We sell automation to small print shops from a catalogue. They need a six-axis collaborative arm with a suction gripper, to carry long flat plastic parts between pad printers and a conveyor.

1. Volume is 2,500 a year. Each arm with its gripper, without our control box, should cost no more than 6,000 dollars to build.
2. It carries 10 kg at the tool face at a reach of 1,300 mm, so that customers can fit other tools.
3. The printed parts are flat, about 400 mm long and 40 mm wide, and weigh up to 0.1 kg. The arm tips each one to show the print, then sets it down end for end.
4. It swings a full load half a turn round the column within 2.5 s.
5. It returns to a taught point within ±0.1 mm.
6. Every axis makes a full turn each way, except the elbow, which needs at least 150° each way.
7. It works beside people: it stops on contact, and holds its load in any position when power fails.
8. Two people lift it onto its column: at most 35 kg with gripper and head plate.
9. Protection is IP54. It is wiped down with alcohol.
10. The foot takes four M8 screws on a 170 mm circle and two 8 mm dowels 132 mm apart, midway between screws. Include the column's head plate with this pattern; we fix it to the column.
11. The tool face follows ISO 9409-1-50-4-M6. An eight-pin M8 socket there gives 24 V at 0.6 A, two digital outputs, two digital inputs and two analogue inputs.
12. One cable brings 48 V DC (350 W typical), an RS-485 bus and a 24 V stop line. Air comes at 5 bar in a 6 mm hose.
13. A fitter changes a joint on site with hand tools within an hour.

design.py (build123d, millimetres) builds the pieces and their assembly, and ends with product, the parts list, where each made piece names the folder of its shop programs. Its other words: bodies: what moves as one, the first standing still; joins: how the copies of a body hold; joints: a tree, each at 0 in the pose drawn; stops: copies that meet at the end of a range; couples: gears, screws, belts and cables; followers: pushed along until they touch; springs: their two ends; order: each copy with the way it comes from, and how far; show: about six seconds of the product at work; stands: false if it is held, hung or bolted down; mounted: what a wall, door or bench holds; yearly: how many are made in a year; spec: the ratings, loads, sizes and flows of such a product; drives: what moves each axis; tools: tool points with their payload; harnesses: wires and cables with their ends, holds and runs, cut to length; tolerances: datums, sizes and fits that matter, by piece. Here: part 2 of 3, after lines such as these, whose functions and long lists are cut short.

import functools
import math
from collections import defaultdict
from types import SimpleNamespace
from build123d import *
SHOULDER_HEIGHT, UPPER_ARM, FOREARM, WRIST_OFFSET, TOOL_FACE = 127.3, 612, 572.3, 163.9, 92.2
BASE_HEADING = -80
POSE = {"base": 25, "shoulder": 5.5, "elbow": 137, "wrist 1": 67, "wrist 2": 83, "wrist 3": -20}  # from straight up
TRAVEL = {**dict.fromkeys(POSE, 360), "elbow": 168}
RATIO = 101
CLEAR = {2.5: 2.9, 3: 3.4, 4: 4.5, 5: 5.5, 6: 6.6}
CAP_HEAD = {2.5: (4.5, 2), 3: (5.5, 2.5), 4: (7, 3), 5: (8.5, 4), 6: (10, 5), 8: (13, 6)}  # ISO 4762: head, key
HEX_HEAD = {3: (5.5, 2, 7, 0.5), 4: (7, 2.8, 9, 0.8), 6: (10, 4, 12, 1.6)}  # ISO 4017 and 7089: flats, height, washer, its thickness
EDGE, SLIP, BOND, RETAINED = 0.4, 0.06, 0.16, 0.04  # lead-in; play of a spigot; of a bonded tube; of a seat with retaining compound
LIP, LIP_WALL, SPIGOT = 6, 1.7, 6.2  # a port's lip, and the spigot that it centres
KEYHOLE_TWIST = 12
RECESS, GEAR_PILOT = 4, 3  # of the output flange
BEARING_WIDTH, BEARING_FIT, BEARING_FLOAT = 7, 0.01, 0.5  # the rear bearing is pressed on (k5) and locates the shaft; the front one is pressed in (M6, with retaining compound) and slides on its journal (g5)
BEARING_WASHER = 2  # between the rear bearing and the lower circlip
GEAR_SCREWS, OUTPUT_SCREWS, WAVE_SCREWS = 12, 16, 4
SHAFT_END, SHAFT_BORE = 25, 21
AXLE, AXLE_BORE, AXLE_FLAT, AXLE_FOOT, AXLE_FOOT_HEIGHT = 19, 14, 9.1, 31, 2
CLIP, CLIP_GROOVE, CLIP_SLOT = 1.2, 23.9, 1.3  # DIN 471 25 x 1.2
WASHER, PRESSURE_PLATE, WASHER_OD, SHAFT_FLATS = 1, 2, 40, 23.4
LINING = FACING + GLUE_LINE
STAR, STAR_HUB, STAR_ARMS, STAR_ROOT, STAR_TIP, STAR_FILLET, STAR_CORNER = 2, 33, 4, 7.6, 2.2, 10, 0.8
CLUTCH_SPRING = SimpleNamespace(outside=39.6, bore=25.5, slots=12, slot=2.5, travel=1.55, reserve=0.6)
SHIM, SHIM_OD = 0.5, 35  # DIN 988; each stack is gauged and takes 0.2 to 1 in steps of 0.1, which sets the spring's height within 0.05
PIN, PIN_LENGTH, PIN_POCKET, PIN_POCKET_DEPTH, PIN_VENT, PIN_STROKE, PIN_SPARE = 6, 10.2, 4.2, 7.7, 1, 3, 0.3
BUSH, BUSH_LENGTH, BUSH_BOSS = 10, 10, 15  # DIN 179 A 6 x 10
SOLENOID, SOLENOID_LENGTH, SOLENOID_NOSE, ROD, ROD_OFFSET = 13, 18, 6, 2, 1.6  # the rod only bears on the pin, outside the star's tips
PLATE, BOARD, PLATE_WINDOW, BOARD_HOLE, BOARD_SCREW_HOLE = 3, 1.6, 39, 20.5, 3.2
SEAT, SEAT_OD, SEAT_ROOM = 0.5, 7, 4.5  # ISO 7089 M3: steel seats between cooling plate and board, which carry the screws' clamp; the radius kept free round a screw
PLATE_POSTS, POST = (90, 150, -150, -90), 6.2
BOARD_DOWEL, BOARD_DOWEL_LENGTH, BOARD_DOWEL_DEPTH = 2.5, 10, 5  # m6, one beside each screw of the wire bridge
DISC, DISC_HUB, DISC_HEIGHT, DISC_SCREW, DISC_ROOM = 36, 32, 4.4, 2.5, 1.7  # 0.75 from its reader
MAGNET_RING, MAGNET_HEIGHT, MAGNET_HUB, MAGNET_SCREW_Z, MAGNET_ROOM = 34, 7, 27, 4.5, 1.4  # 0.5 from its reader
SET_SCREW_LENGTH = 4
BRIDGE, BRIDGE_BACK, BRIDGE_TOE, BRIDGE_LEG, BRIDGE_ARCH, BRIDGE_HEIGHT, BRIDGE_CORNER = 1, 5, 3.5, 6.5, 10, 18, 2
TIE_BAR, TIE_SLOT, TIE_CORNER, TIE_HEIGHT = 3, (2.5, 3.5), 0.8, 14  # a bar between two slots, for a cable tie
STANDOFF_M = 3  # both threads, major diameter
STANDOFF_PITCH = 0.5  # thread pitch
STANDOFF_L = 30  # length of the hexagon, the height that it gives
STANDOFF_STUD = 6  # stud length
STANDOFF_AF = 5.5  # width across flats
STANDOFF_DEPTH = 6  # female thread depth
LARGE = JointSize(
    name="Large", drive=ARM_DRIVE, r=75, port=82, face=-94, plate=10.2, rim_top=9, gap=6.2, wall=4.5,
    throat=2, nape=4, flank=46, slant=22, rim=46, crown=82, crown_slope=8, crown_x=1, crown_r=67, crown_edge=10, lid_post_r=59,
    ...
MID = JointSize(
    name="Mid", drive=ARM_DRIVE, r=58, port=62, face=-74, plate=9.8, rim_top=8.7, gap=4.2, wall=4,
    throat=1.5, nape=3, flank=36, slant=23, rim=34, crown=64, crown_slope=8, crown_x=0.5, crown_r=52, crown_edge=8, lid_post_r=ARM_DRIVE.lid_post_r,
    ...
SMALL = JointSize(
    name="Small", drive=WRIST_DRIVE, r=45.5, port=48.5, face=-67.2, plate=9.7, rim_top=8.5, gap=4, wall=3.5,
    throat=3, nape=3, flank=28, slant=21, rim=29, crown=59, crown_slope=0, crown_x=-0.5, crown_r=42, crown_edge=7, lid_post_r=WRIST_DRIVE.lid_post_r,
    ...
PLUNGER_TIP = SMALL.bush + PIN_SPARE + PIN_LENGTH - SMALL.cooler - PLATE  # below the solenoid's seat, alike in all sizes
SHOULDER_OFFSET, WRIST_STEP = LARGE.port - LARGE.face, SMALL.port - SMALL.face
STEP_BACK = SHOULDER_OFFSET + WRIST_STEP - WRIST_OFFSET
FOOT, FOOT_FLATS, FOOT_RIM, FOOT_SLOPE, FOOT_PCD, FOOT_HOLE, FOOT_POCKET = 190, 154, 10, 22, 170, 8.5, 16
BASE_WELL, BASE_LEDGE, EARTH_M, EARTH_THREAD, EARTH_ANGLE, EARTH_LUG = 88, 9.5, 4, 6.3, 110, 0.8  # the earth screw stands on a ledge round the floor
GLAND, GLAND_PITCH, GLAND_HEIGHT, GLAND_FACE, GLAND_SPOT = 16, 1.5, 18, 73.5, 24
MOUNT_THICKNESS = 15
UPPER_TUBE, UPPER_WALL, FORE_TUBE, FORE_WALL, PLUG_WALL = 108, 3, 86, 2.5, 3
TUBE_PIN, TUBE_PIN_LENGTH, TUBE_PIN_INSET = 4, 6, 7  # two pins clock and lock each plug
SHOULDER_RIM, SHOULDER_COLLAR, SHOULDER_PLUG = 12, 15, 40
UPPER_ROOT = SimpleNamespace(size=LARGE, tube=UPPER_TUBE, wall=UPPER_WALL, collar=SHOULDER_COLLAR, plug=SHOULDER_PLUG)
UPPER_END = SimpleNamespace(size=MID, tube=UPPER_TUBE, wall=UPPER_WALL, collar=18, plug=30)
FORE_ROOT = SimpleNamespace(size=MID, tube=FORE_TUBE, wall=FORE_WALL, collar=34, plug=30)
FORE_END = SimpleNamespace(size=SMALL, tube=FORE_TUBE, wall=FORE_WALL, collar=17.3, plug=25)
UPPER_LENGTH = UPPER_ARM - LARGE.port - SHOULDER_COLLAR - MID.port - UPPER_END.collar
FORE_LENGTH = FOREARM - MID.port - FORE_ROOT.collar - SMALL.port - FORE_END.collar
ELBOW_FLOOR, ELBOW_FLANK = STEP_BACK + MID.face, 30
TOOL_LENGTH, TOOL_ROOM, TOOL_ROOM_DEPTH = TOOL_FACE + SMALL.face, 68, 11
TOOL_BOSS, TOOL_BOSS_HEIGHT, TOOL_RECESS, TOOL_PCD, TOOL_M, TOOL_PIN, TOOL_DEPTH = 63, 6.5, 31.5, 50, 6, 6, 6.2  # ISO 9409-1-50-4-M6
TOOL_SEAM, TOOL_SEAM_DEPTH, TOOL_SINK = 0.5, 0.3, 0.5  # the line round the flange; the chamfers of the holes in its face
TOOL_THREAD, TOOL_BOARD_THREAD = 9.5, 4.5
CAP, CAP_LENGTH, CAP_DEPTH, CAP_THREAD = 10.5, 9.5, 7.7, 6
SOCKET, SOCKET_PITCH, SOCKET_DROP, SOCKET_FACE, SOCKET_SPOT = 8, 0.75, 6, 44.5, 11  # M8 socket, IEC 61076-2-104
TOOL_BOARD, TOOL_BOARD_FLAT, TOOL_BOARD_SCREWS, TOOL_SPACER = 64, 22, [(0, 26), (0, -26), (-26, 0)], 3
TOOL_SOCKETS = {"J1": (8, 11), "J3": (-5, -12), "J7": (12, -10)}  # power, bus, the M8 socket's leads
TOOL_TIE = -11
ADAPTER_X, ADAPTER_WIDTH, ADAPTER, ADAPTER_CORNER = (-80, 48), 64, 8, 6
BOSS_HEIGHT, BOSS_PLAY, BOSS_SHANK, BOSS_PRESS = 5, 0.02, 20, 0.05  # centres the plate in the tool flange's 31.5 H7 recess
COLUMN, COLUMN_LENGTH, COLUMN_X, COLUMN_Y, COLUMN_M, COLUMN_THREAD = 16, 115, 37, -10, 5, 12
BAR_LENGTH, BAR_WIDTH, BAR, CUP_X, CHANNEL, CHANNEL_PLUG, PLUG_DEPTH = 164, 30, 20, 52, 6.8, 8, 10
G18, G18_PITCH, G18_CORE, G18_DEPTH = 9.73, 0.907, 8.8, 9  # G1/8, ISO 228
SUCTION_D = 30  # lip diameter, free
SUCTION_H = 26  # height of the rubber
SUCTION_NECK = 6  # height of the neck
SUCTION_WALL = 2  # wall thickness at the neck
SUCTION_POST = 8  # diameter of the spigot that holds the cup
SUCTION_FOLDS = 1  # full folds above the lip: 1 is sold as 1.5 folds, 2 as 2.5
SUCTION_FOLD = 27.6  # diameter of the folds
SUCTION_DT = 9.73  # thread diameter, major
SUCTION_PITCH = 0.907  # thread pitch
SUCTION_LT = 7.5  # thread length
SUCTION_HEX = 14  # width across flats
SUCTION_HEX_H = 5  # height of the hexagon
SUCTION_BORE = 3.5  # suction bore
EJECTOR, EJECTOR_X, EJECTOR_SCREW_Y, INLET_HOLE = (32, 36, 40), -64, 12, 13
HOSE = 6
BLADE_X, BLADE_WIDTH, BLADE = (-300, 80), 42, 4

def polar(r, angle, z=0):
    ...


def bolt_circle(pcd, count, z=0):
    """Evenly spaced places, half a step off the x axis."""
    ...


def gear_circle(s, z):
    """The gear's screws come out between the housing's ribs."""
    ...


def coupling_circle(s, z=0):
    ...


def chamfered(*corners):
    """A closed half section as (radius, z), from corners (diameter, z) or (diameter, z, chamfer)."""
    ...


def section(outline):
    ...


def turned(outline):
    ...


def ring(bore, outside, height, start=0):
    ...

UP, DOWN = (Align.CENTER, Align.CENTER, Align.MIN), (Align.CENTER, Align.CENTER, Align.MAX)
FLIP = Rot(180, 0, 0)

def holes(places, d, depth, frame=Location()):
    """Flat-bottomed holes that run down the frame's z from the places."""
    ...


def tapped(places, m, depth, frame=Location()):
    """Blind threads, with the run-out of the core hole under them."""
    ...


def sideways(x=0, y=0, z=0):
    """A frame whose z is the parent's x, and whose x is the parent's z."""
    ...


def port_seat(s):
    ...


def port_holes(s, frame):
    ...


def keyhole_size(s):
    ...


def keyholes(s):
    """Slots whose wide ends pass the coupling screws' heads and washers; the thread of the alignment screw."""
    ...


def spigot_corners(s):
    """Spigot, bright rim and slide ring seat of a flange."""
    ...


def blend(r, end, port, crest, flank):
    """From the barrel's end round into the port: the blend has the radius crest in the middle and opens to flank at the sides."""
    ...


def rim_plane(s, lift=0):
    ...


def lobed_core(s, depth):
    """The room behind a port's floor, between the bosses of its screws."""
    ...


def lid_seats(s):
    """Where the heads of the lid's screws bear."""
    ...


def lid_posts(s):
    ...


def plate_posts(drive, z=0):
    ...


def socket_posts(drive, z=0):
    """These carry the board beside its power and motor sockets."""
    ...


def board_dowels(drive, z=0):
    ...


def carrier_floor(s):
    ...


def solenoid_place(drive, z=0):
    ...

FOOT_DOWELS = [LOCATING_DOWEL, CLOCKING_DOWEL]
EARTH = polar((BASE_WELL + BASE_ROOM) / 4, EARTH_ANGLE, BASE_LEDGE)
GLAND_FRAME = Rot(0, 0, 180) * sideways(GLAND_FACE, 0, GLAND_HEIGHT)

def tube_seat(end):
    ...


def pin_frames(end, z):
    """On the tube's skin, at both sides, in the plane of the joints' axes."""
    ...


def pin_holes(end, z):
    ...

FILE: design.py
def tube_flange_outline(end):
    """A keyhole plate, the neck round which the screw heads lie, a collar, and the plug that is bonded into the tube."""
    s, inside = end.size, end.tube - 2 * end.wall
    neck, plug, top, collar = math.floor(s.coupling_pcd - keyhole_size(s) - 1), tube_seat(end) - BOND, end.collar + end.plug, s.plate + s.gap
    plug_bore, neck_bore = inside - 2 * PLUG_WALL, neck - 9
    return chamfered((neck_bore, 0, 1), *spigot_corners(s), (neck, s.plate), (neck, collar), (s.d, collar), (s.d, collar + 2), (end.tube, end.collar), (plug, end.collar),
                     (plug, top, 1), (plug_bore, top, 1), (plug_bore, collar + 5), (neck_bore, collar + 5))


def tube_flange(end):
    with BuildPart() as piece:
        revolve(section(tube_flange_outline(end)), Axis.Z)
        keyholes(end.size)
        pin_holes(end, end.collar + TUBE_PIN_INSET)
    return piece.part


def make_upper_arm_flange():
    return tube_flange(UPPER_END)


def make_forearm_cone():
    return tube_flange(FORE_ROOT)


def make_forearm_flange():
    return tube_flange(FORE_END)


def tube_outline(root, end, length):
    seat, bore, low, high = tube_seat(root), root.tube - 2 * root.wall, root.plug + 1, length - end.plug - 1
    return chamfered((seat, 0, 0.6), (root.tube, 0), (root.tube, length), (seat, length, 0.6), (seat, high), (bore, high - 1), (bore, low + 1), (seat, low))


def tube(root, end, length):
    with BuildPart() as piece:
        revolve(section(tube_outline(root, end, length)), Axis.Z)
        pin_holes(root, TUBE_PIN_INSET)
        pin_holes(end, length - TUBE_PIN_INSET)
    return piece.part


def make_upper_tube():
    return tube(UPPER_ROOT, UPPER_END, UPPER_LENGTH)


def make_forearm_tube():
    return tube(FORE_ROOT, FORE_END, FORE_LENGTH)


ELBOW_PORTS = (Pos(0, 0, ELBOW_FLOOR) * Rot(0, 0, 180), sideways(MID.port) * Rot(0, 0, 180))  # toward the elbow joint; toward the forearm


def counterpart_skin(stock=0):
    r, top, port = MID.r, ELBOW_FLOOR + LIP + stock, MID.port + LIP + stock
    back, under = (Edge.make_three_point_arc((0, r, 0), crest, (0, -r, 0)) for crest in ((-r, 0, 0), (0, 0, -r)))
    faces = [*blend(r, top, port, MID.throat, ELBOW_FLANK), Face.extrude(back, (0, 0, top)), Face.revolve(under, 90, Axis.Y), Face.extrude(under, (port, 0, 0)),
             Face(Wire.make_circle(r, Plane.XY.offset(top))), Face(Wire.make_circle(r, Plane.YZ.offset(port)))]
    for y in (r, -r):
        high, middle, tip = (0, y, ELBOW_FLANK), (0, y, 0), (ELBOW_FLANK, y, 0)
        faces.append(Face(Wire([Edge.make_tangent_arc(high, (0, 0, -1), tip), Edge.make_line(tip, middle), Edge.make_line(middle, high)])))
    return Solid(Shell(faces)).fix()


@functools.cache
def counterpart_cores():
    """One domed room behind each port."""
    cores, r = [], MID.r - MID.wall
    for frame, floor in zip(ELBOW_PORTS, (ELBOW_FLOOR, MID.port)):
        with BuildPart() as core:
            with BuildSketch(Plane.XZ):
                with BuildLine():
                    Polyline((0, -floor - r), (0, 2), (r + 2, 2), (r, -floor))
                    RadiusArc((r, -floor), (0, -floor - r), r)
                make_face()
            revolve(axis=Axis.Z)
            add(lobed_core(MID, floor + r + 1), mode=Mode.INTERSECT)
        cores.append(core.part.moved(frame))
        r -= 0.5
    return cores


def make_elbow_counterpart():
    with BuildPart() as piece:
        add(counterpart_skin())
        for core, frame in zip(counterpart_cores(), ELBOW_PORTS):
            add(core, mode=Mode.SUBTRACT)
            add(turned(port_seat(MID)).moved(frame), mode=Mode.SUBTRACT)
            port_holes(MID, frame)
    return piece.part


# ================================================================ tool flange, in its coupling frame
TOOL_FRAME = Pos(0, 0, -TOOL_LENGTH) * FLIP
SOCKET_FRAME = sideways(SOCKET_FACE, 0, -SOCKET_DROP)


def tool_flange_outline():
    face, shoulder, seam = -TOOL_LENGTH, TOOL_BOSS_HEIGHT - TOOL_LENGTH, SMALL.d - 2 * TOOL_SEAM_DEPTH
    return chamfered((0, face + TOOL_DEPTH), (TOOL_RECESS, face + TOOL_DEPTH), (TOOL_RECESS, face, 0.5), (TOOL_BOSS, face, 0.8), (TOOL_BOSS, shoulder), (SMALL.d, shoulder, 2),
                     (SMALL.d, -TOOL_SEAM), (seam, -TOOL_SEAM), (seam, 0), (SMALL.d, 0),
                     (SMALL.d, LIP), (SMALL.pilot, LIP, EDGE), (SMALL.pilot, 0), (TOOL_ROOM, 0, EDGE), (TOOL_ROOM, -TOOL_ROOM_DEPTH), (0, -TOOL_ROOM_DEPTH))


def make_tool_flange():
    with BuildPart() as piece:
        revolve(section(tool_flange_outline()), Axis.Z)
        port_holes(SMALL, Location())
        tapped(bolt_circle(TOOL_PCD, 4), TOOL_M, TOOL_THREAD, TOOL_FRAME)
        holes([(TOOL_PCD / 2, 0, 0)], TOOL_PIN, TOOL_DEPTH, TOOL_FRAME)
        with Locations(*bolt_circle(TOOL_PCD, 4, -TOOL_LENGTH), (TOOL_PCD / 2, 0, -TOOL_LENGTH)):
            Cone(TOOL_M / 2 + TOOL_SINK, 0, TOOL_M / 2 + TOOL_SINK, align=UP, mode=Mode.SUBTRACT)
        tapped(TOOL_BOARD_SCREWS, 3, TOOL_BOARD_THREAD, Pos(0, 0, -TOOL_ROOM_DEPTH))
        holes([(0, 0, 2)], SOCKET_SPOT, 2, SOCKET_FRAME)
        holes([(0, 0, 0)], SOCKET, SOCKET_FACE - TOOL_ROOM / 2 + 1, SOCKET_FRAME)
    return piece.part


def cap_outline():
    return chamfered((SOCKET, 0), (CAP, 0, 0.3), (CAP, CAP_LENGTH, 1), (0, CAP_LENGTH), (0, CAP_DEPTH), (SOCKET - 1, CAP_DEPTH), (SOCKET - 1, CAP_THREAD), (SOCKET, CAP_THREAD))


def make_socket_cap():
    return turned(cap_outline())


# ================================================================ gripper
COLUMNS = [(COLUMN_X, COLUMN_Y, 0), (-COLUMN_X, COLUMN_Y, 0)]
CUPS = [(CUP_X, 0, BAR), (-CUP_X, 0, BAR)]
EJECTOR_SCREWS = [(EJECTOR_X, EJECTOR_SCREW_Y, 0), (EJECTOR_X, -EJECTOR_SCREW_Y, 0)]
BAR_SCREWS = [(x, y, BAR) for x, y, _ in COLUMNS]
CHANNEL_ENDS = [Rot(0, 0, a) * sideways(BAR_LENGTH / 2, 0, BAR / 2) for a in (0, 180)]


def make_adapter_plate():
    with BuildPart() as piece:
        with BuildSketch():
            with Locations((sum(ADAPTER_X) / 2, 0)):
                RectangleRounded(ADAPTER_X[1] - ADAPTER_X[0], ADAPTER_WIDTH, ADAPTER_CORNER)
        extrude(amount=ADAPTER)
        holes(bolt_circle(TOOL_PCD, 4), CLEAR[TOOL_M], ADAPTER, FLIP)
        holes([(TOOL_PCD / 2, 0, 0)], TOOL_PIN, ADAPTER, FLIP)
        holes(COLUMNS + EJECTOR_SCREWS, CLEAR[COLUMN_M], ADAPTER, Pos(0, 0, ADAPTER))
        holes([(EJECTOR_X, 0, 0)], INLET_HOLE, ADAPTER, FLIP)  # passes the ejector's air inlet
        holes([(0, 0, 0)], BOSS_SHANK, ADAPTER, FLIP)
    return piece.part


def boss_outline():
    spigot, shank, top = TOOL_RECESS - BOSS_PLAY, BOSS_SHANK + BOSS_PRESS, ADAPTER - 0.2
    return chamfered((0, -BOSS_HEIGHT), (spigot, -BOSS_HEIGHT, 0.6), (spigot, 0), (shank, 0), (shank, top, 0.6), (0, top))


def make_centring_boss():
    return turned(boss_outline())


def column_outline():
    return chamfered((0, 0), (COLUMN, 0, 0.6), (COLUMN, COLUMN_LENGTH, 0.6), (0, COLUMN_LENGTH))


def make_gripper_column():
    with BuildPart() as piece:
        revolve(section(column_outline()), Axis.Z)
        tapped([(0, 0, COLUMN_LENGTH)], COLUMN_M, COLUMN_THREAD)
        tapped([(0, 0, 0)], COLUMN_M, COLUMN_THREAD, FLIP)
    return piece.part


def make_cup_bar():
    """Carries the cups."""
    with BuildPart() as piece:
        with Locations((0, COLUMN_Y / 2, 0)):
            Box(BAR_LENGTH, BAR_WIDTH, BAR, align=UP)
        holes([(0, 0, 0)], CHANNEL, BAR_LENGTH, CHANNEL_ENDS[0])
        for frame in CHANNEL_ENDS:
            holes([(0, 0, 0)], CHANNEL_PLUG, PLUG_DEPTH, frame)
        holes(BAR_SCREWS, CLEAR[COLUMN_M], BAR)
        for d, depth in ((G18, G18_DEPTH), (G18_CORE, G18_DEPTH + 2)):
            holes(CUPS, d, depth)
            holes([(EJECTOR_X, 0, 0)], d, depth, FLIP)
    return piece.part


def make_blade():
    """The long flat part that the arm takes from printer to printer."""
    tip, heel, half = *BLADE_X, BLADE_WIDTH / 2
    with BuildPart() as piece:
        with BuildSketch() as flat:
            Polygon((heel, -half), (heel, half), (tip + 100, half), (tip, 5), (tip, -5), (tip + 100, -half), align=None)
            fillet(flat.vertices(), 4)
        extrude(amount=BLADE)
    return piece.part


# ================================================================ bought parts
def hex_socket(key, top, depth):
    with BuildSketch(Plane.XY.offset(top)) as socket:
        RegularPolygon(key / 2, 6, major_radius=False)
    extrude(socket.sketch, -depth, mode=Mode.SUBTRACT)


def make_cap_screw(m, length):
    head, key = CAP_HEAD[m]
    with BuildPart() as screw:
        revolve(section(chamfered((0, -length), (m, -length, 0.12 * m), (m, 0), (head, 0), (head, m, 0.1 * m), (0, m))), Axis.Z)
        hex_socket(key, m, 0.55 * m)
    return screw.part


def make_button_screw(length):
    with BuildPart() as screw:
        revolve(section(chamfered((0, -length), (3, -length, 0.36), (3, 0), (5.7, 0), (5.7, 0.25), (5.2, 0.66), (2.8, 1.65), (0, 1.65))), Axis.Z)
        hex_socket(2, 1.65, 1.1)
    return screw.part


def make_set_screw(m, length):
    with BuildPart() as screw:
        revolve(section(chamfered((0, -length), (m, -length, 0.12 * m), (m, 0), (0, 0))), Axis.Z)
        hex_socket(m / 2, 0, length / 2)
    return screw.part


def make_coupling_screw(s):
    m, length = s.coupling_m, s.coupling_length
    flats, height, washer, thick = HEX_HEAD[m]
    with BuildPart() as screw:
        revolve(section(chamfered((0, thick - length), (m, thick - length, 0.12 * m), (m, 0), (washer, 0), (washer, thick), (0, thick))), Axis.Z)
        with BuildSketch(Plane.XY.offset(thick)):
            RegularPolygon(flats / 2, 6, major_radius=False)
        extrude(amount=height)
    return screw.part


def make_dowel(d, length, edge=0.5):
    return turned(chamfered((0, 0), (d, 0, edge), (d, length, edge), (0, length)))


def make_standoff_standoff():
    up, down = (Align.CENTER, Align.CENTER, Align.MIN), (Align.CENTER, Align.CENTER, Align.MAX)
    with BuildPart() as standoff:
        Cylinder(0.59 * STANDOFF_AF, STANDOFF_L, align=up)
        chamfer(standoff.edges().filter_by(GeomType.CIRCLE), 0.08 * STANDOFF_AF)  # turned ends, which cut the hexagon's corners
        with BuildSketch():
            RegularPolygon(STANDOFF_AF / 2, 6, major_radius=False, rotation=30)
        extrude(amount=STANDOFF_L, mode=Mode.INTERSECT)
        with Locations((0, 0, STANDOFF_L)):
            Cylinder(STANDOFF_M / 2, STANDOFF_DEPTH, align=down, mode=Mode.SUBTRACT)  # female thread, at its major diameter
        Cylinder(STANDOFF_M / 2 - 0.65 * STANDOFF_PITCH, 1.5 * STANDOFF_PITCH, align=down)  # undercut
        with Locations((0, 0, -1.5 * STANDOFF_PITCH)):
            Cylinder(STANDOFF_M / 2, STANDOFF_STUD - 1.5 * STANDOFF_PITCH, align=down)  # stud
        chamfer(standoff.edges().group_by(Axis.Z)[0], 0.6 * STANDOFF_PITCH)
    return standoff.part


def make_bearing_inner(s):
    return turned(chamfered((s.bearing, 0, 0.3), (s.bearing + 3.8, 0), (s.bearing + 3.8, BEARING_WIDTH), (s.bearing, BEARING_WIDTH, 0.3)))


def make_bearing_outer(s):
    """The outer ring, with balls and seals as one block"""
    race, balls = s.bearing_od - 3.8, s.bearing + 3.9
    return turned(chamfered((race, 0), (s.bearing_od, 0, 0.3), (s.bearing_od, BEARING_WIDTH, 0.3), (race, BEARING_WIDTH), (race, BEARING_WIDTH - 0.3),
                            (balls, BEARING_WIDTH - 0.3), (balls, 0.3), (race, 0.3)))


def raceway(s, play):
    """The vee of the crossed rollers, from the output side up."""
    middle, size, d = s.gear_ring + (s.gear_width - 3) / 2, s.gear_m / 2 + 0.2, s.ring_od + play
    return [(d, middle - size), (d + 2 * size, middle), (d, middle + size)]


def make_gear_fixed_ring(s):
    top = s.gear_seat - 3
    with BuildPart() as piece:
        revolve(section(chamfered((s.ring_od + 0.1, s.gear_ring), *raceway(s, 0.1), (s.ring_od + 0.1, top), (s.gear_rim, top), (s.gear_rim, s.gear_ring))), Axis.Z)
        holes(gear_circle(s, top), CLEAR[s.gear_m], s.gear_width)
    return piece.part


def make_gear_toothed_ring(s):
    """Circular spline and inner ring of the output bearing; its fine teeth are drawn smooth"""
    teeth, top, low, high = 2.54 * s.gear + 0.1, s.gear_seat - 4, s.wave - 0.5, s.wave + s.wave_width + 0.5
    with BuildPart() as piece:
        revolve(section(chamfered((s.ring_bore, s.gear_face, 0.5), (s.ring_od, s.gear_face, 0.5), *raceway(s, 0), (s.ring_od, top), (s.ring_bore, top),
                                  (s.ring_bore, high), (teeth, high), (teeth, low), (s.ring_bore, low))), Axis.Z)
        holes(bolt_circle(s.ring_pcd, OUTPUT_SCREWS), s.gear_m, 2.4 * s.gear_m, Pos(0, 0, s.gear_face) * FLIP)
    return piece.part


def make_flexspline(s):
    cup, top = 2.54 * s.gear - 0.2, s.gear_seat
    with BuildPart() as piece:
        revolve(section(chamfered((cup - 1.4, s.wave - 0.5), (cup, s.wave - 0.5), (cup, top - 1.7, 1), (s.ring_od + 1, top - 1.7), (s.ring_od + 1, top - 3), (s.gear_rim, top - 3),
                                  (s.gear_rim, top, 0.6), (s.ring_od + 1, top), (s.ring_od + 1, top - 1), (cup - 1.4, top - 1, 1.4))), Axis.Z)
        holes(gear_circle(s, top), CLEAR[s.gear_m], 3)
    return piece.part


def make_wave_generator(s):
    outside, low, high = 2.54 * s.gear - 1.8, s.wave, s.wave + s.wave_width
    race, inner = outside - 2.5, outside - 0.3 * s.gear
    with BuildPart() as piece:
        revolve(section(chamfered((s.wave_bore, low), (inner, low), (inner, low + 1.5), (race, low + 1.5), (race, low), (outside, low), (outside, high),
                                  (race, high), (race, high - 1.5), (inner, high - 1.5), (inner, high), (s.wave_bore, high, 0.3))), Axis.Z)
        if s.wave_flats:
            with Locations((0, 0, low)):
                with PolarLocations(s.wave_flats / 2 + 1, 2):
                    Box(2, s.wave_bore / 2, s.wave_width - 0.5, align=UP)
        else:
            holes(bolt_circle(s.wave_pcd, WAVE_SCREWS, high), CLEAR[s.wave_m], s.wave_width)
            holes(bolt_circle(s.wave_pcd, WAVE_SCREWS, low + s.wave_m + 0.2), CAP_HEAD[s.wave_m][0] + 0.4, s.wave_m + 0.2)
    return piece.part


def make_lip_seal(s):
    bore, outside = s.ring_od, s.gear_od + 0.2
    return turned(chamfered((bore + 2, 0), (outside, 0), (outside, s.seal, 0.5), (outside - 3, s.seal), (outside - 3, 1.5), (bore + 5, 1.5), (bore + 4, s.seal - 0.5),
                            (bore + 1, s.seal - 0.5), (bore - 0.3, s.seal - 1.5)))


def make_shaft_seal(s):
    bore, outside, width = s.land, s.land_seal + 0.2, s.land_seal_width
    return turned(chamfered((bore + 1.5, 0), (outside, 0, 0.4), (outside, width), (outside - 2.4, width), (outside - 2.4, 1.2), (bore + 3, 1.2), (bore + 1.4, width - 0.4), (bore - 0.3, width - 0.8)))


def make_stator(s):
    with BuildPart() as stack:
        with BuildSketch():
            Circle(s.stator / 2)
            Circle(s.stator_bore / 2, mode=Mode.SUBTRACT)
            with PolarLocations(s.stator_bore / 2, s.slots, 180 / s.slots):
                Rectangle(2.4, 1.2, mode=Mode.SUBTRACT)  # slot mouths
        extrude(amount=s.stack_length)
        chamfer(stack.edges().filter_by(GeomType.CIRCLE).group_by(SortBy.RADIUS)[-1], 0.3)
    return stack.part


def make_windings(s):
    outer, inner, low, high = s.stator - 2 * s.stator_rim, s.stator_bore + 2.6, -s.coil, s.stack_length + s.coil
    with BuildPart() as coils:
        revolve(section(chamfered((inner, low, 1), (outer, low, 1), (outer, 0), (inner, 0))), Axis.Z)
        revolve(section(chamfered((inner, s.stack_length), (outer, s.stack_length), (outer, high, 1), (inner, high, 1))), Axis.Z)
        with Locations((0, 0, low), (0, 0, high)):
            with PolarLocations((outer + inner) / 4, s.slots, 180 / s.slots):
                Box((outer - inner) / 2 + 2, 1, 1.5 * s.coil, mode=Mode.SUBTRACT)  # between the coils
    return coils.part


def make_rotor(s):
    outer = s.stator_bore / 2 - 0.6
    with BuildPart() as rotor:
        with BuildSketch(Plane.XY.offset(-2)):
            Circle(outer)
            Circle(s.rotor_bore / 2, mode=Mode.SUBTRACT)
            with PolarLocations(outer, s.poles):
                Rectangle(outer - s.rotor_bore / 2, 0.5, mode=Mode.SUBTRACT)  # between the magnets
        extrude(amount=s.stack_length + 4)
        chamfer(rotor.edges().filter_by(GeomType.CIRCLE).group_by(SortBy.RADIUS)[0], EDGE)
    return rotor.part


def make_circlip():
    inner = CLIP_GROOVE / 2
    with BuildPart() as clip:
        with BuildSketch():
            with Locations((0, 0.6)):
                Circle(inner + 2.4)
            with Locations((0, -inner)):
                Rectangle(12.2, 10)
            Circle(inner + 4.4, mode=Mode.INTERSECT)
            Circle(inner, mode=Mode.SUBTRACT)
            Rectangle(4.2, CLIP_GROOVE, align=(Align.CENTER, Align.MAX), mode=Mode.SUBTRACT)
            with Locations((-4.1, -13.7), (4.1, -13.7)):
                Circle(1, mode=Mode.SUBTRACT)
        extrude(amount=CLIP)
    return clip.part


def make_clutch_spring(s):
    """Its fingers stand on the shim; its rim is drawn 0.15 into the plate that it presses."""
    c, high = CLUTCH_SPRING, s.spring_sheet + CLUTCH_SPRING.reserve + 0.15
    with BuildPart() as spring:
        revolve(section(chamfered((c.bore, 0), (c.outside, high - s.spring_sheet), (c.outside, high), (c.bore, s.spring_sheet))), Axis.Z)
        with PolarLocations(c.bore / 2, c.slots):
            Box(s.spring_root - c.bore, c.slot, 2 * high, mode=Mode.SUBTRACT)
    return spring.part


def make_clutch_shim():
    return ring(SHAFT_END + SLIP, SHIM_OD, SHIM)


def make_seat_washer():
    return ring(BOARD_SCREW_HOLE, SEAT_OD, SEAT)


def make_friction_lining():
    """The facing with its glue line."""
    return ring(SHAFT_END + 0.2, STAR_HUB, LINING)


def make_pin_bush():
    return turned(chamfered((PIN, 0), (BUSH - 0.3, 0), (BUSH - 0.3, 1), (BUSH + 0.02, 1.25), (BUSH + 0.02, BUSH_LENGTH), (PIN, BUSH_LENGTH, EDGE)))


DISC_SCREW_FRAME = sideways(SHAFT_FLATS / 2 + SET_SCREW_LENGTH, 0, -DISC_HEIGHT / 2)
MAGNET_SCREW_FRAME = sideways(AXLE_FLAT + SET_SCREW_LENGTH, 0, MAGNET_SCREW_Z)


def make_code_disc():
    """It stops on the shaft's end. A set screw holds it on a flat, so that the clutch under it can be renewed."""
    with BuildPart() as piece:
        revolve(section(chamfered((SHAFT_END, -DISC_HEIGHT, 0.3), (DISC_HUB, -DISC_HEIGHT), (DISC_HUB, -0.3), (DISC, -0.3), (DISC, 0.5), (SHAFT_BORE + 1, 0.5), (SHAFT_BORE + 1, 0), (SHAFT_END, 0))), Axis.Z)
        holes([(0, 0, 1)], DISC_SCREW, SET_SCREW_LENGTH + 1, DISC_SCREW_FRAME)
    return piece.part


def make_magnet_ring():
    """It is set down on a feeler over its reader; a set screw holds it on the axle's flat."""
    with BuildPart() as piece:
        revolve(section(chamfered((AXLE, 0, EDGE), (MAGNET_RING, 0), (MAGNET_RING, 2), (MAGNET_HUB, 2), (MAGNET_HUB, MAGNET_HEIGHT, EDGE), (AXLE, MAGNET_HEIGHT))), Axis.Z)
        holes([(0, 0, 1)], 3, SET_SCREW_LENGTH + 1, MAGNET_SCREW_FRAME)
    return piece.part


def make_solenoid():
    cap = SOLENOID_LENGTH - 1.5
    return turned(chamfered((2.1, -PLATE), (SOLENOID_NOSE, -PLATE, EDGE), (SOLENOID_NOSE, 0), (SOLENOID, 0), (SOLENOID, SOLENOID_LENGTH, 0.5), (3.1, SOLENOID_LENGTH), (3.1, cap), (6.1, cap), (6.1, 3), (2.1, 3)))

def make_solenoid_plunger():
    """Pulled in: its rod holds the brake pin down, and its button stands out for a finger."""
    top = SOLENOID_LENGTH - 1.5 - PIN_STROKE
    return turned(chamfered((0, PLUNGER_TIP), (ROD, PLUNGER_TIP, 0.2), (ROD, 3), (6, 3), (6, top), (3, top), (3, SOLENOID_LENGTH + 1, 0.5), (0, SOLENOID_LENGTH + 1)))


def make_gland():
    with BuildPart() as gland:
        revolve(section(chamfered((0, -6), (GLAND, -6, 0.8), (GLAND, 0), (15, 0), (15, 16), (17.6, 16), (17.6, 21, 2.5), (0, 21))), Axis.Z)
        for z, height in ((0, 5), (8, 9)):
            with BuildSketch(Plane.XY.offset(z)):
                RegularPolygon(9, 6, major_radius=False)
            extrude(amount=height)
        Hole(4.5)
    return gland.part


def make_tool_socket():
    with BuildPart() as socket:
        revolve(section(chamfered((0, -7), (SOCKET, -7, 0.5), (SOCKET, 0), (10.5, 0), (10.5, 2.5), (SOCKET, 2.5), (SOCKET, 7, 0.5), (0, 7))), Axis.Z)
        holes([(0, 0, 7), *bolt_circle(4, 7, 7)], 0.7, 4)
    return socket.part


def make_spacer():
    return ring(3.2, 7, TOOL_SPACER)


def make_suction_fitting():
    up, down = (Align.CENTER, Align.CENTER, Align.MIN), (Align.CENTER, Align.CENTER, Align.MAX)
    with BuildPart() as fitting:
        with BuildSketch():
            RegularPolygon(SUCTION_HEX / 2, 6, major_radius=False)
        extrude(amount=-SUCTION_HEX_H)
        Cylinder(SUCTION_DT / 2, SUCTION_LT, align=up)
        chamfer(fitting.faces().sort_by(Axis.Z)[-1].edges(), SUCTION_PITCH * 0.6)
        Cylinder(SUCTION_POST / 2, SUCTION_HEX_H + SUCTION_NECK, align=down)  # the spigot in the cup's neck
        Cylinder(SUCTION_BORE / 2, 100, mode=Mode.SUBTRACT)
    return fitting.part


def make_suction_cup():
    top, r = -SUCTION_HEX_H, SUCTION_POST / 2 + SUCTION_WALL
    pitch = (SUCTION_H - SUCTION_NECK) / (SUCTION_FOLDS + 0.6)
    outside = [(r, top), (r, top - SUCTION_NECK)]
    for k in range(SUCTION_FOLDS):  # out to the fold, in to the next waist
        z = top - SUCTION_NECK - k * pitch
        outside += [(SUCTION_FOLD / 2, z - 0.45 * pitch), (SUCTION_FOLD / 2, z - 0.55 * pitch), (r + 0.12 * SUCTION_D, z - pitch)]
    outside += [(SUCTION_D / 2, top - SUCTION_H)]
    with BuildPart() as cup:
        with BuildSketch(Plane.XZ):
            with BuildLine():
                Polyline(*outside, *[(x - SUCTION_WALL, z) for x, z in reversed(outside)], close=True)
            make_face()
        revolve(axis=Axis.Z)
    return cup.part


def make_hose_fitting():
    with BuildPart() as fitting:
        revolve(section(chamfered((0, -6), (G18, -6, 0.6), (G18, 0), (11.8, 0), (11.8, 16.5), (9, 16.5), (9, 18), (11, 18), (11, 19), (0, 19))), Axis.Z)
        with BuildSketch():
            RegularPolygon(6.5, 6, major_radius=False)
        extrude(amount=5)
        Hole(2.25)
        holes([(0, 0, 19)], HOSE, 17)
    return fitting.part


def make_ejector():
    """Air comes in through the adapter plate and leaves by the silencer; the vacuum port looks toward the cups."""
    length, width, height = EJECTOR
    with BuildPart() as ejector:
        with BuildSketch():
            RectangleRounded(length, width, 4)
        extrude(amount=height)
        with Locations((0, 0, -ADAPTER - 4)):
            Cylinder(5.5, height + ADAPTER + 10, align=UP)
        with Locations(Rot(0, 0, 180) * sideways(length / 2, 0, height / 2)):
            Cylinder(8, 8, align=UP)
        Hole(HOSE / 2)
        holes([(0, 0, 8)], 4, length / 2 + 8, Rot(0, 0, 180) * sideways(length / 2, 0, height / 2))
        holes([(0, y, 0) for _, y, _ in EJECTOR_SCREWS], COLUMN_M, 11, FLIP)
    return ejector.part


# ================================================================ the chain of axes
def turn(angle):
    return Rot(0, 0, angle)


def point(frame, *at):
    return [round(v, 4) for v in (frame * Pos(*at)).position]


def way(frame, *toward):
    return [round(v, 7) for v in (frame * Pos(*toward)).position - frame.position]


BASE = Pos(0, 0, MOUNT_THICKNESS) * turn(BASE_HEADING)
FRAMES = {"base": BASE * Pos(0, 0, SHOULDER_HEIGHT) * turn(POSE["base"])}
FRAMES["shoulder"] = FRAMES["base"] * sideways(SHOULDER_OFFSET) * turn(POSE["shoulder"])
FRAMES["elbow"] = FRAMES["shoulder"] * Pos(UPPER_ARM, 0, 0) * turn(180)
COUNTERPART = FRAMES["elbow"] * turn(180 + POSE["elbow"]) * Pos(0, 0, -STEP_BACK)
FRAMES["wrist 1"] = COUNTERPART * Pos(FOREARM, 0, 0) * Rot(0, 180, 0)
FRAMES["wrist 2"] = FRAMES["wrist 1"] * turn(POSE["wrist 1"]) * sideways(z=-WRIST_STEP)
FRAMES["wrist 3"] = FRAMES["wrist 2"] * turn(POSE["wrist 2"]) * sideways(z=-WRIST_STEP)
FLANGE = FRAMES["wrist 3"] * turn(POSE["wrist 3"]) * Pos(0, 0, SMALL.face)
TOOL = FLANGE * TOOL_FRAME
CUP_BAR = TOOL * Pos(0, 0, ADAPTER + COLUMN_LENGTH)
LINKS = ["base", "shoulder link", "upper arm", "forearm", "wrist 1 link", "wrist 2 link", "tool"]

# ================================================================ where each copy sits, what holds it, and when it goes in
PLACES, BODIES = defaultdict(list), {link: [] for link in LINKS}
JOINS, JOINTS, COUPLES, FOLLOWERS, DRIVEN, STOPS, SPRINGS, ORDER = [], [], [], [], [], [], [], []
ON, UNDER = (0, 0, 1), (0, 0, -1)


def put(piece, body, frame, places=((0, 0, 0),), facing=Location()):
    """Places copies of a piece in a frame, and gives their names."""
    names = [f"{piece}-{len(PLACES[piece]) + k + 1}" for k in range(len(places))]
    PLACES[piece] += [frame * Pos(p) * facing for p in places]
    BODIES.setdefault(body, []).extend(names)
    return names


def step(names, frame, toward, travel, **more):
    return {"put": names, "from": way(frame, *toward), "travel": travel, **more}


def group(name, first, *steps):
    ORDER.append({"group": name, "steps": [{"put": first}, *steps]})
    return ["@" + name]


def join(first, second, how):
    JOINS.extend([name, second[0], how] for name in first)


def cap_screw(m, length):
    return f"Cap screw M{m}x{length}"


def joint_module(name, s, fixed, output, sense):
    """Builds one joint aside. Its housing belongs to the body fixed and its flange to output; sense is -1 where the housing is the side that moves."""
    frame, size, drive = FRAMES[name], s.name, s.drive
    rotor, clutch, catch, release = (f"{name} {body}" for body in ("rotor", "brake star", "brake pin", "plunger"))
    turned_by = turn(sense * POSE[name])
    coupling = frame * turned_by * Pos(0, 0, s.face)
    level = lambda z: frame * Pos(0, 0, z)
    guide, coil = frame * Pos(polar(drive.pin_r, drive.pin_angle, s.bush)), frame * Pos(solenoid_place(drive, s.cooler + PLATE))

    case = put(f"{size} housing", fixed, frame)
    stator, windings = (put(f"{size} {part}", fixed, level(s.stack)) for part in ("stator", "windings"))
    shaft, magnets = put(f"{size} motor shaft", rotor, frame), put(f"{size} rotor", rotor, level(s.stack))
    rear, front = (put(f"{size} bearing inner ring", rotor, level(z)) + put(f"{size} bearing outer ring", body, level(z)) for z, body in ((s.rear, fixed), (s.front, output)))
    gear = put(f"{size} gear fixed ring", fixed, frame) + put(f"{size} flexspline", fixed, frame)
    toothed, wave = put(f"{size} gear toothed ring", output, coupling * Pos(0, 0, -s.face)), put(f"{size} wave generator", rotor, frame)
    gear_screws = put(cap_screw(s.gear_m, s.gear_length), fixed, frame, gear_circle(s, s.gear_ring), FLIP)
    wave_screws = [] if s.wave_flats else [put(cap_screw(s.wave_m, s.wave_length), rotor, frame, bolt_circle(s.wave_pcd, WAVE_SCREWS, s.wave + s.wave_m + 0.2), FLIP)]
    carrier, shaft_seal = put(f"{size} seal carrier", fixed, frame), put(f"{size} shaft seal", fixed, level(carrier_floor(s)) * FLIP)
    seal = put(f"{size} lip seal", fixed, level(s.end))
    flange, axle = put(f"{size} output flange", output, coupling), put(f"{size} cable axle", output, coupling)
    flange_screws = put(cap_screw(s.gear_m, s.ring_length), output, coupling, bolt_circle(s.ring_pcd, OUTPUT_SCREWS, RECESS), FLIP)
    clips = [put("Circlip", rotor, level(z)) for z in (s.clip, s.top_clip)]
    washers = [put("Pressure plate", rotor, level(s.star - LINING - PRESSURE_PLATE)), put("Friction washer", rotor, level(s.top_clip - WASHER))]
    linings = [put("Friction lining", rotor, level(z)) for z in (s.star - LINING, s.star + STAR)]
    shim = put("Clutch shim", rotor, level(s.clip + CLIP))
    disc_spring = put(f"{size} clutch spring", rotor, level(s.clip + CLIP + SHIM))
    star = put(f"{drive.name} brake star", clutch, level(s.star) * turn(drive.pin_angle + 180 / STAR_ARMS))
    brake = [put(f"{size} bearing washer", rotor, level(s.clip - BEARING_WASHER)), clips[0], shim, disc_spring, washers[0], linings[0], star, linings[1], washers[1], clips[1]]
    disc, disc_screw = put("Code disc", rotor, level(s.shaft_top)), put("Disc set screw", rotor, level(s.shaft_top) * DISC_SCREW_FRAME)
    bush, spring, pin = put("Pin bush", fixed, guide), put("Pin spring", fixed, guide), put("Brake pin", catch, guide * Pos(0, 0, PIN_SPARE))
    plate, pad = put(f"{drive.name} cooling plate", fixed, level(s.cooler)), put(f"{drive.name} thermal pad", fixed, level(s.cooler + PLATE))
    dowels = put("Board dowel", fixed, frame, board_dowels(drive, s.cooler - BOARD_DOWEL_DEPTH))
    seats = put("Seat washer", fixed, frame, plate_posts(drive, s.cooler + PLATE))
    solenoid, plunger = put("Brake solenoid", fixed, coil), put("Solenoid plunger", release, coil)
    board, bridge = put(f"{drive.name} drive board", fixed, level(s.board)), put(f"{drive.name} wire bridge", fixed, level(s.board + BOARD))
    board_screws = put(cap_screw(3, 12), fixed, frame, [polar(drive.post_r, a, s.board + BOARD + BRIDGE * (abs(a) == 90)) for a in PLATE_POSTS])
    board_screws += put(cap_screw(3, 8), fixed, frame, socket_posts(drive, s.board + BOARD))
    collar = level(s.magnet) * turned_by
    magnet, magnet_screw = put("Magnet ring", output, collar), put("Magnet set screw", output, collar * MAGNET_SCREW_FRAME)
    standoffs = put("Lid standoff", fixed, frame, lid_posts(s))

    for first, second, how in ((stator + carrier + rear[1:], case, "glue"), (magnets, shaft, "glue"), (rear[:1] + ([] if wave_screws else wave), shaft, "press"), (seal + bush + dowels, case, "press"),
                               (shaft_seal, carrier, "press"), (front[1:], flange, "press"), (axle, flange, "glue"), (clips[0] + clips[1], shaft, "snap"),
                               (linings[0], washers[0], "glue"), (linings[1], washers[1], "glue"), (seats + pad, plate, "glue")):  # the seats are tacked on, and the pad is self-adhesive
        join(first, second, how)

    spindle = group(name + " shaft", shaft, step(magnets, frame, ON, 80), step(rear, frame, ON, 35))
    partition = group(name + " seal carrier", carrier, step(shaft_seal, frame, UNDER, 15))
    hub = group(name + " flange", flange, step(axle, frame, ON, 25), step(front, frame, ON, 140))
    cooler = group(name + " cooling plate", plate, step(seats, frame, ON, 10), step(pad, frame, ON, 10), step(solenoid + plunger, frame, ON, 25))
    module = group(name + " joint", case, step(bush + dowels, frame, ON, 70), step(stator + windings, frame, UNDER, 100), step(spindle, frame, UNDER, 120), step(partition, frame, UNDER, 70),
                   step(gear + toothed + wave, frame, UNDER, 60), *[step(screws, frame, UNDER, 70) for screws in (gear_screws, *wave_screws)],
                   step(seal, frame, UNDER, 20), step(hub, frame, UNDER, 140), step(flange_screws, frame, UNDER, 30),
                   *[step(part, frame, ON, 70) for part in (spring, pin, *brake, disc)], step(disc_screw, frame * DISC_SCREW_FRAME, ON, 8),
                   *[step(part, frame, ON, 70) for part in (cooler, board, magnet, bridge, board_screws)],
                   step(magnet_screw, collar * MAGNET_SCREW_FRAME, ON, 5), step(standoffs, frame, ON, 70))

    axis = {"at": point(frame, 0, 0, 0), "axis": way(frame, *ON)}
    parent, child = (fixed, output)[::sense]
    JOINTS.append({"name": name, "type": "hinge", "on": parent, "moves": child, **axis, "range": [-TRAVEL[name] - POSE[name], TRAVEL[name] - POSE[name]]})
    JOINTS.append({"name": rotor, "type": "hinge", "on": fixed, "moves": rotor, **axis})
    JOINTS.append({"name": clutch, "type": "hinge", "on": rotor, "moves": clutch, **axis, "holds_by": linings[0] + star})  # slips when the pin catches it at speed
    stroke = {"type": "slide", "on": fixed, "axis": axis["axis"], "range": [0, PIN_STROKE]}
    JOINTS.append({"name": release, "moves": release, "at": point(coil, 0, 0, SOLENOID_LENGTH / 2), **stroke, "holds_by": solenoid + plunger})  # drawn under power: the coil holds the pin down against its spring
    JOINTS.append({"name": catch, "moves": catch, "at": point(guide, 0, 0, PIN_LENGTH / 2), **stroke})
    FOLLOWERS.append({"joint": catch, "between": pin + plunger, "toward": 1})
    STOPS.extend({"joint": release, "at": end, "between": plunger + solenoid} for end in (0, PIN_STROKE))
    SPRINGS.append({"copy": spring[0], "from": [fixed, point(guide, 0, 0, 0)], "to": [catch, point(guide, 0, 0, PIN_SPARE + PIN_POCKET_DEPTH)]})
    COUPLES.append({"follows": rotor, "drive": name, "ratio": sense * RATIO, "between": wave + toothed, "unit": True})
    DRIVEN.append({"joint": name, "by": stator + magnets, "rated": s.rated, "peak": s.peak, "speed": s.speed, "brake": True})
    return SimpleNamespace(name=name, size=s, frame=frame, port=frame * sideways(s.port), coupling=coupling, fixed=fixed, output=output, module=module,
                           case=case[0], board=board[0], windings=windings[0], solenoid=solenoid[0], bridge=bridge[0], standoffs=standoffs)


def started_screws(s, body, frame):
    return step(put(f"{s.name} coupling screw", body, frame, coupling_circle(s, s.plate)), frame, ON, 30)


def alignment_screw(s, body, frame):
    outside = frame * sideways(s.r, 0, LIP / 2)
    return step(put("Alignment screw", body, outside), outside, ON, 10)


def twist_on(names, s, body, frame, sense):
    """A keyhole coupling: sense is 1 where the flange is brought to the port, and -1 where the port is brought to the flange."""
    twist = {"at": point(frame, 0, 0, 0), "axis": way(frame, *ON), "angle": -sense * KEYHOLE_TWIST}
    return [step(names, frame, (0, 0, sense), 40, turn=twist), alignment_screw(s, body, frame)]


MODULES = [joint_module("base", LARGE, LINKS[1], LINKS[0], -1), joint_module("shoulder", LARGE, LINKS[2], LINKS[1], -1), joint_module("elbow", MID, LINKS[2], LINKS[3], 1),
           *[joint_module(f"wrist {k}", SMALL, LINKS[k + 2], LINKS[k + 3], 1) for k in (1, 2, 3)]]
J1, J2, J3, J4, J5, J6 = MODULES
FORE_PORT = COUNTERPART * ELBOW_PORTS[1]
TOOL_BOARD_FRAME = FLANGE * Pos(0, 0, TOOL_SPACER - TOOL_ROOM_DEPTH)


def bonded_link(body, pieces, ends, root, tip):
    first, pipe, last = (put(piece, body, frame) for piece, frame in zip(pieces, (root, root * Pos(0, 0, ends[0].collar), tip)))
    join(first + last, pipe, "glue")
    pinning = []
    for flange, end, port in zip((first, last), ends, (root, tip)):
        for frame in pin_frames(end, end.collar + TUBE_PIN_INSET):
            pin = put("Tube pin", body, port * frame * FLIP)
            join(pin, flange, "press")  # m6 in reamed holes, driven in while the glue is wet; drawn at the nominal size
            pinning.append(step(pin, port * frame, ON, 10))
    return group(body + " tube", pipe, step(first, root, UNDER, 50), step(last, root, ON, 50), *pinning)


def build_arm():
    mount, bracket = put("Mounting plate", "base", BASE * Pos(0, 0, -MOUNT_THICKNESS)), put("Base bracket", "base", BASE)
    dowels = put("Base dowel", "base", BASE * Pos(0, 0, -12), FOOT_DOWELS)
    join(dowels, mount, "press")  # m6 in a reamed hole, drawn at the nominal size
    upper = bonded_link("upper arm", ("Shoulder flange", "Upper tube", "Upper arm flange"), (UPPER_ROOT, UPPER_END), J2.port, J3.port)
    fore = bonded_link("forearm", ("Forearm cone", "Forearm tube", "Forearm flange"), (FORE_ROOT, FORE_END), FORE_PORT, J4.port)
    ready = {j.name: group(j.name + " with screws", j.module, started_screws(j.size, j.fixed, j.port)) for j in (J1, J3, J4, J5, J6)}
    elbow = group("counterpart", put("Elbow counterpart", "forearm", COUNTERPART), started_screws(MID, "forearm", J3.coupling), started_screws(MID, "forearm", FORE_PORT))
    socket = FLANGE * SOCKET_FRAME
    tool = group("tool end", put("Tool flange", "tool", FLANGE), step(put("Tool socket", "tool", socket), socket, ON, 15),
                 step(put("Board spacer", "tool", TOOL_BOARD_FRAME * Pos(0, 0, -TOOL_SPACER), TOOL_BOARD_SCREWS), FLANGE, ON, 25),
                 step(put("Tool board", "tool", TOOL_BOARD_FRAME), FLANGE, ON, 25),
                 step(put(cap_screw(3, 8), "tool", TOOL_BOARD_FRAME * Pos(0, 0, BOARD), TOOL_BOARD_SCREWS), FLANGE, ON, 30),
                 step(put("Socket cap", "tool", socket * Pos(0, 0, 2.5)), socket, ON, 10), started_screws(SMALL, "tool", FLANGE))
    ORDER.extend([
        {"put": mount}, step(dowels, BASE, ON, 20), step(bracket, BASE, ON, 20),
        step(put(cap_screw(8, 25), "base", BASE, bolt_circle(FOOT_PCD, 4, FOOT_RIM)), BASE, ON, 60),
        step(put("Cable gland", "base", BASE * GLAND_FRAME), BASE * GLAND_FRAME, ON, 20),
        step(put("Earth screw", "base", BASE * Pos(0, 0, EARTH_LUG), [EARTH]), BASE, ON, 40), started_screws(LARGE, "base", J1.coupling),
        *twist_on(ready["base"], LARGE, "base", J1.coupling, 1), *twist_on(J2.module, LARGE, J1.fixed, J1.port, 1),
        step(upper, J2.port, ON, 30), alignment_screw(LARGE, J2.fixed, J2.port),
        step(put(cap_screw(LARGE.coupling_m, LARGE.coupling_length), J2.fixed, J2.port, coupling_circle(LARGE, SHOULDER_RIM)), J2.port, ON, 30),
        *twist_on(ready["elbow"], MID, J3.fixed, J3.port, -1), *twist_on(elbow, MID, "forearm", J3.coupling, -1), *twist_on(fore, MID, "forearm", FORE_PORT, 1),
        *[s for j in (J4, J5, J6) for s in twist_on(ready[j.name], SMALL, j.fixed, j.port, -1)], *twist_on(tool, SMALL, "tool", FLANGE, -1)])


def close_arm():
    seams = [(j.size, j.output, j.coupling) for j in MODULES] + [(MID, "upper arm", J3.port), (MID, "forearm", FORE_PORT), (SMALL, "forearm", J4.port)]
    for s, body, frame in seams:
        for band in ("slide ring", "flat ring"):
            ORDER.append({"put": put(f"{s.name} {band}", body, frame * Pos(0, 0, s.rim_top)), "in_place": "opened"})  # the slit ring is opened; the rubber one is stretched on
    for j in MODULES:
        s = j.size
        foam = put(f"{s.name} gasket", j.fixed, j.frame * rim_plane(s).location)
        join(foam, [j.case], "glue")  # self-adhesive, so that it stays on the slanted rim
        ORDER.extend([step(foam, j.frame, ON, 80), step(put(f"{s.name} lid", j.fixed, j.frame), j.frame, ON, 80),
                      step(put(cap_screw(3, 8), j.fixed, j.frame, lid_seats(s)), j.frame, ON, 20)])


def build_gripper():
    on_tool = lambda piece, frame, *more: put(piece, "tool", frame, *more)
    plate, dowel, under = on_tool("Adapter plate", TOOL), on_tool("Tool dowel", TOOL * Pos(TOOL_PCD / 2, 0, -5)), TOOL * Pos(0, 0, ADAPTER)
    fittings, cups = on_tool("Cup fitting", CUP_BAR, CUPS, FLIP), on_tool("Suction cup", CUP_BAR, CUPS, FLIP)
    join(dowel, plate, "press")  # m6 in a reamed hole, drawn at the nominal size
    boss = on_tool("Centring boss", TOOL)
    join(boss, plate, "press")
    head = group("gripper frame", plate, step(boss + dowel, TOOL, UNDER, 15), step(on_tool("Gripper column", under, COLUMNS), TOOL, ON, 10),
                 step(on_tool("Vacuum ejector", under * Pos(EJECTOR_X, 0, 0)), TOOL, ON, 20),
                 step(on_tool(cap_screw(COLUMN_M, 16), TOOL, COLUMNS + EJECTOR_SCREWS, FLIP), TOOL, UNDER, 25))
    bar = group("cup bar", on_tool("Cup bar", CUP_BAR), *[step(on_tool("Channel plug", CUP_BAR * end), CUP_BAR * end, ON, 15) for end in CHANNEL_ENDS],
                step(on_tool("Hose fitting", CUP_BAR * Pos(EJECTOR_X, 0, 0) * FLIP), TOOL, UNDER, 15), *[step(list(pair), TOOL, ON, 15) for pair in zip(fittings, cups)])
    ORDER.extend([step(head, TOOL, ON, 20), step(on_tool(cap_screw(TOOL_M, 16), under, bolt_circle(TOOL_PCD, 4)), TOOL, ON, 25), step(bar, TOOL, ON, 25),
                  step(on_tool(cap_screw(COLUMN_M, 30), CUP_BAR, BAR_SCREWS), TOOL, ON, 32), step(on_tool("Blade", CUP_BAR * Pos(0, 0, BAR + SUCTION_HEX_H + SUCTION_H)), TOOL, ON, 20)])


build_arm()
close_arm()
build_gripper()

# ================================================================ wiring
# 48 V, 7.5 A (20 A peak): from the control box's 10 A slow fuse, on AWG16 from board to board as far as wrist 1; it feeds the bridges and pulses the brake coils.
#   Each wrist has a 5 A fuse at its inlet for the thinner wires beyond, and every brake coil one of 0.25 A.
#   Braking energy goes back to the box's absorber; each board's suppressor takes the spikes.
# 5 V, 0.2 A: stepped down on each drive board, for the Hall sensors, the output encoder and the stop gates.
# 3.3 V, 0.1 A: on each board, for the controllers, the bus driver and the motor encoder. Both encoders' readers sit on the board and need no cable.
# 24 V, 0.6 A: stepped down on the tool board, for the tool socket.
# RS-485: a twisted lead of its own from plug to plug, apart from the 48 V wires and ended on the tool board. In the base cable it is a pair with its own screen.
# RUN, 24 V: the stop line, from the box's stop circuit to every drive board. At a stop the motors brake under power; then the box opens RUN,
#   which shuts each bridge and brake coil off in hardware whatever the link holds, and last its contactors. Button, contactors and fans are the box's.
# PE: to the base's earth screw, and the screens to the gland; from there through the couplings' screws, the output bearings and the tube pins.
HARNESSES, THREADED_BARE, TWISTED = [], {"fitted_in_place": True}, {"cover": "twisted"}
BUS_PINS = {"BUS_A": "white", "BUS_B": "blue", "RUN": "orange"}
TOOL_PINS = {"AI2": "white", "AI3": "brown", "DI1": "green", "DI0": "yellow", "TOOL_24V": "grey", "DO1": "pink", "DO0": "blue", "GND": "red"}
SENSOR_PINS = {"+5V": "red", "GND": "black", "HALL_U": "brown", "HALL_V": "orange", "HALL_W": "yellow", "T_MOTOR": "white"}
FREE_LENGTH = {"Large motor": 85, "Mid motor": 78, "Small motor": 76, "Large sensors": 48, "Mid sensors": 41, "Small sensors": 50, "Large brake": 36, "Mid brake": 32, "Small brake": 36,
               "base outside": 182, "base inside": 42, "earth": 65, "base": 225, "shoulder": 227, "upper arm": 588, "forearm": 743, "wrist 2": 158, "wrist 3": 158, "tool": 130,
               "tool socket": 25, "vacuum hose": 50}
AIR_SPANS = (2000, 238, 580, 345, 1280)
TAILS = {"Large axle": (49, 43), "Mid axle": (46, 41), "Small axle": (41, 43), "Large port": (44, 57), "Mid port": (39, 34), "Small port": (40, 30), "tool": (31, 25)}  # to the power plug, to the bus plug
LEAD_SIZES, LEAD_SIDES, LEAD_LIFTS, LEAD_ANGLES = (4.4, 2), (1.2, -2), (2.2, 4), (95, 55)  # of the power lead and the bus lead: across; beside the middle of a tie's bar; off the wire bridge; round a standoff
POST_TIE = 6  # above the standoff's foot


def harness(name, first, last, length, points, wires, after):
    """One run between two ends. wires: (net, size and colour, amps) from pin 1 onward."""
    HARNESSES.append({"name": name, "after": after, "ends": {"a": first, "b": last}, "runs": [["a", FREE_LENGTH[length], *points, "b"]],
                      "wires": [[net, f"a.{pin}", f"b.{pin}", wire, amps] for pin, (net, wire, amps) in enumerate(wires, 1)]})


def plug(j, ref):
    return {"board": j.board, "ref": ref, **({"keyed": "each set is tied down, and its tails are cut and marked for their own sockets"} if ref < "J5" else {})}


def tied_end(tie, frame, at, along, socket, tail, length, onward, **when):
    """One end of a lead: the tie that takes its twist and weight, the way from there to its plug, and the way of its trunk."""
    placed = lambda points: [point(frame, *p) for p in points]
    return SimpleNamespace(hold={"tie": tie, "at": point(frame, *at), "along": way(frame, *along), **when}, plug=socket | when, tail=[length, *placed(tail)], onward=placed(onward))


def axle_ends(j, **when):
    """Of the power lead, on the wire bridge, and of the bus lead, which is tied on over its braid, clear of the bridge's edges."""
    s, ends = j.size, []
    for ref, lift, side, top, length in zip(("J1", "J3"), LEAD_LIFTS, LEAD_SIDES, (25, 22), TAILS[s.name + " axle"]):
        x, y = s.drive.sockets[ref]
        tail = [(0.15 * x, side + 0.15 * y, s.board + top - 1), (0.8 * x, 0.8 * y, s.board + top)]
        ends.append(tied_end(j.bridge, j.frame, (lift - BRIDGE_BACK, side, s.board + BOARD + TIE_HEIGHT), ON, plug(j, ref), tail, length, [(0, side, s.face + 2 * RECESS)], **when))
    return ends


def port_ends(j, **when):
    """Of the power lead and of the bus lead, side by side on the last standoff."""
    s, ends = j.size, []
    for ref, across, side, angle, top, length in zip(("J2", "J4"), LEAD_SIZES, LEAD_SIDES, LEAD_ANGLES, (26, 19), TAILS[s.name + " port"]):
        x, y = s.drive.sockets[ref]
        tie = lid_posts(s)[-1] + polar((STANDOFF_AF + across) / 2 + 0.4, s.drive.lid_angles[-1] + angle, POST_TIE)
        tail = [((x + tie.X) / 2, (y + tie.Y) / 2, max(s.board + top, tie.Z + 10))]
        ends.append(tied_end(j.standoffs[-1], j.frame, tie, ON, plug(j, ref), tail, length, [(0.82 * s.r, 0.7 * tie.Y, s.can + 8), (s.port, side - 6, 1)], **when))
    return ends


def tool_ends():
    return [tied_end("Tool board-1", TOOL_BOARD_FRAME, (TOOL_TIE, side, BOARD + 1.5), (-1, 0, 0), {"board": "Tool board-1", "ref": ref},
                     [(TOOL_TIE - 9, TOOL_SOCKETS[ref][1] / 2, 4.5)], length, [(4, side, 12)]) for ref, side, length in zip(("J1", "J3"), LEAD_SIDES, TAILS["tool"])]


def leads(size, amps, stop=True):
    """The two leads from board to board: name, cover of the trunk, cover of the tails, and the wires from pin 1 onward.
    The power wires lie straight in a loose braid, so that they twist alike both ways and don't chafe. The bus runs outside that braid, and is twisted from plug to plug
    with a lay of 12, which a wrist's full turn changes by a tenth. The stop wire, a steady 24 V, is laid up with the pair and lies alike to both its wires."""
    power = [("GND", f"{size} PTFE flex black", amps), ("+48V", f"{size} PTFE flex red", amps)]
    bus = [(net, f"AWG26 PTFE flex {colour}", 0.1) for net, colour in BUS_PINS.items() if stop or net != "RUN"]
    return ("power", {"cover": "braid"}, {}, power), ("bus", TWISTED, TWISTED, bus)


def wire_set(name, firsts, lasts, points, pair, after, inlet="+48V"):
    for (kind, trunk, tail, wires), first, last in zip(pair, firsts, lasts):
        HARNESSES.append({"name": f"{name} {kind}", "after": after, "ends": {"a": first.plug, "b": last.plug}, "holds": {"tie a": first.hold, "tie b": last.hold},
                          "runs": [{"via": ["tie a", FREE_LENGTH[name], *first.onward, *points, *last.onward[::-1], "tie b"], **trunk},
                                   {"via": ["tie a", *first.tail, "a"], **tail}, {"via": ["tie b", *last.tail, "b"], **tail}],
                          "wires": [[net.replace("+48V", inlet), f"a.{pin}", f"b.{pin}", wire, amps] for pin, (net, wire, amps) in enumerate(wires, 1)]})


def wire_joint(j):
    """The motor's leads come through the rear wall with the stator, and are plugged once the board is on."""
    s, sockets, late = j.size, j.size.drive.sockets, {"after": j.standoffs[0]}
    lead = lambda on, at, out, row, pitch: {"on": on, "by": "lead", "at": point(j.frame, *at), "out": way(j.frame, *out), "row": way(j.frame, *row), "pitch": pitch}
    led = lambda *points: [point(j.frame, x, y, s.board + z) for x, y, z in points]
    rim, gap, coil = s.stator / 2 - s.stator_rim - 0.5, max(s.drive.flat + 4, s.stator / 2 - 3), solenoid_place(s.drive, s.cooler + PLATE + SOLENOID_LENGTH)
    (x, y), (bx, by) = sockets["J5"], sockets["J6"]
    harness(f"{j.name} motor", lead(j.windings, (rim, 1, s.rear - 2.4), (0.5, 0, 1), (0, 1, 0), 2.1), plug(j, "J5") | THREADED_BARE | late, f"{s.name} motor",
            led((gap, 2, 0), (gap, 4, 17), ((gap + x) / 2, y / 2, 25)),
            [(phase, f"{s.motor_wire} PTFE {colour}", s.motor_amps) for phase, colour in zip("UVW", ("brown", "orange", "yellow"))], j.windings)
    harness(f"{j.name} sensors", lead(j.windings, (rim + 0.5, -2, s.rear - 4), (1, 0, 0.5), (0, 1, 0), 0.7), plug(j, "J7") | late, f"{s.name} sensors",
            led((s.stator / 2 + 3, -3, s.can - s.board), (s.drive.flat + 8, sockets["J7"][1] / 2, -10), (s.drive.flat + 7, sockets["J7"][1], -5)),
            [(net, f"AWG30 PTFE {colour}", 0.02) for net, colour in SENSOR_PINS.items()], j.windings)
    harness(f"{j.name} brake", lead(j.solenoid, coil + Vector(0, math.copysign(4.5, by - coil.Y)), ON, (1, 0, 0), 2.1), plug(j, "J6"), f"{s.name} brake", led(((coil.X + bx) / 2, (coil.Y + by) / 2 + 2, 22)),
            [("BRAKE_FEED", "AWG26 PTFE red", 0.17), ("BRAKE", "AWG26 PTFE black", 0.17)], **late)
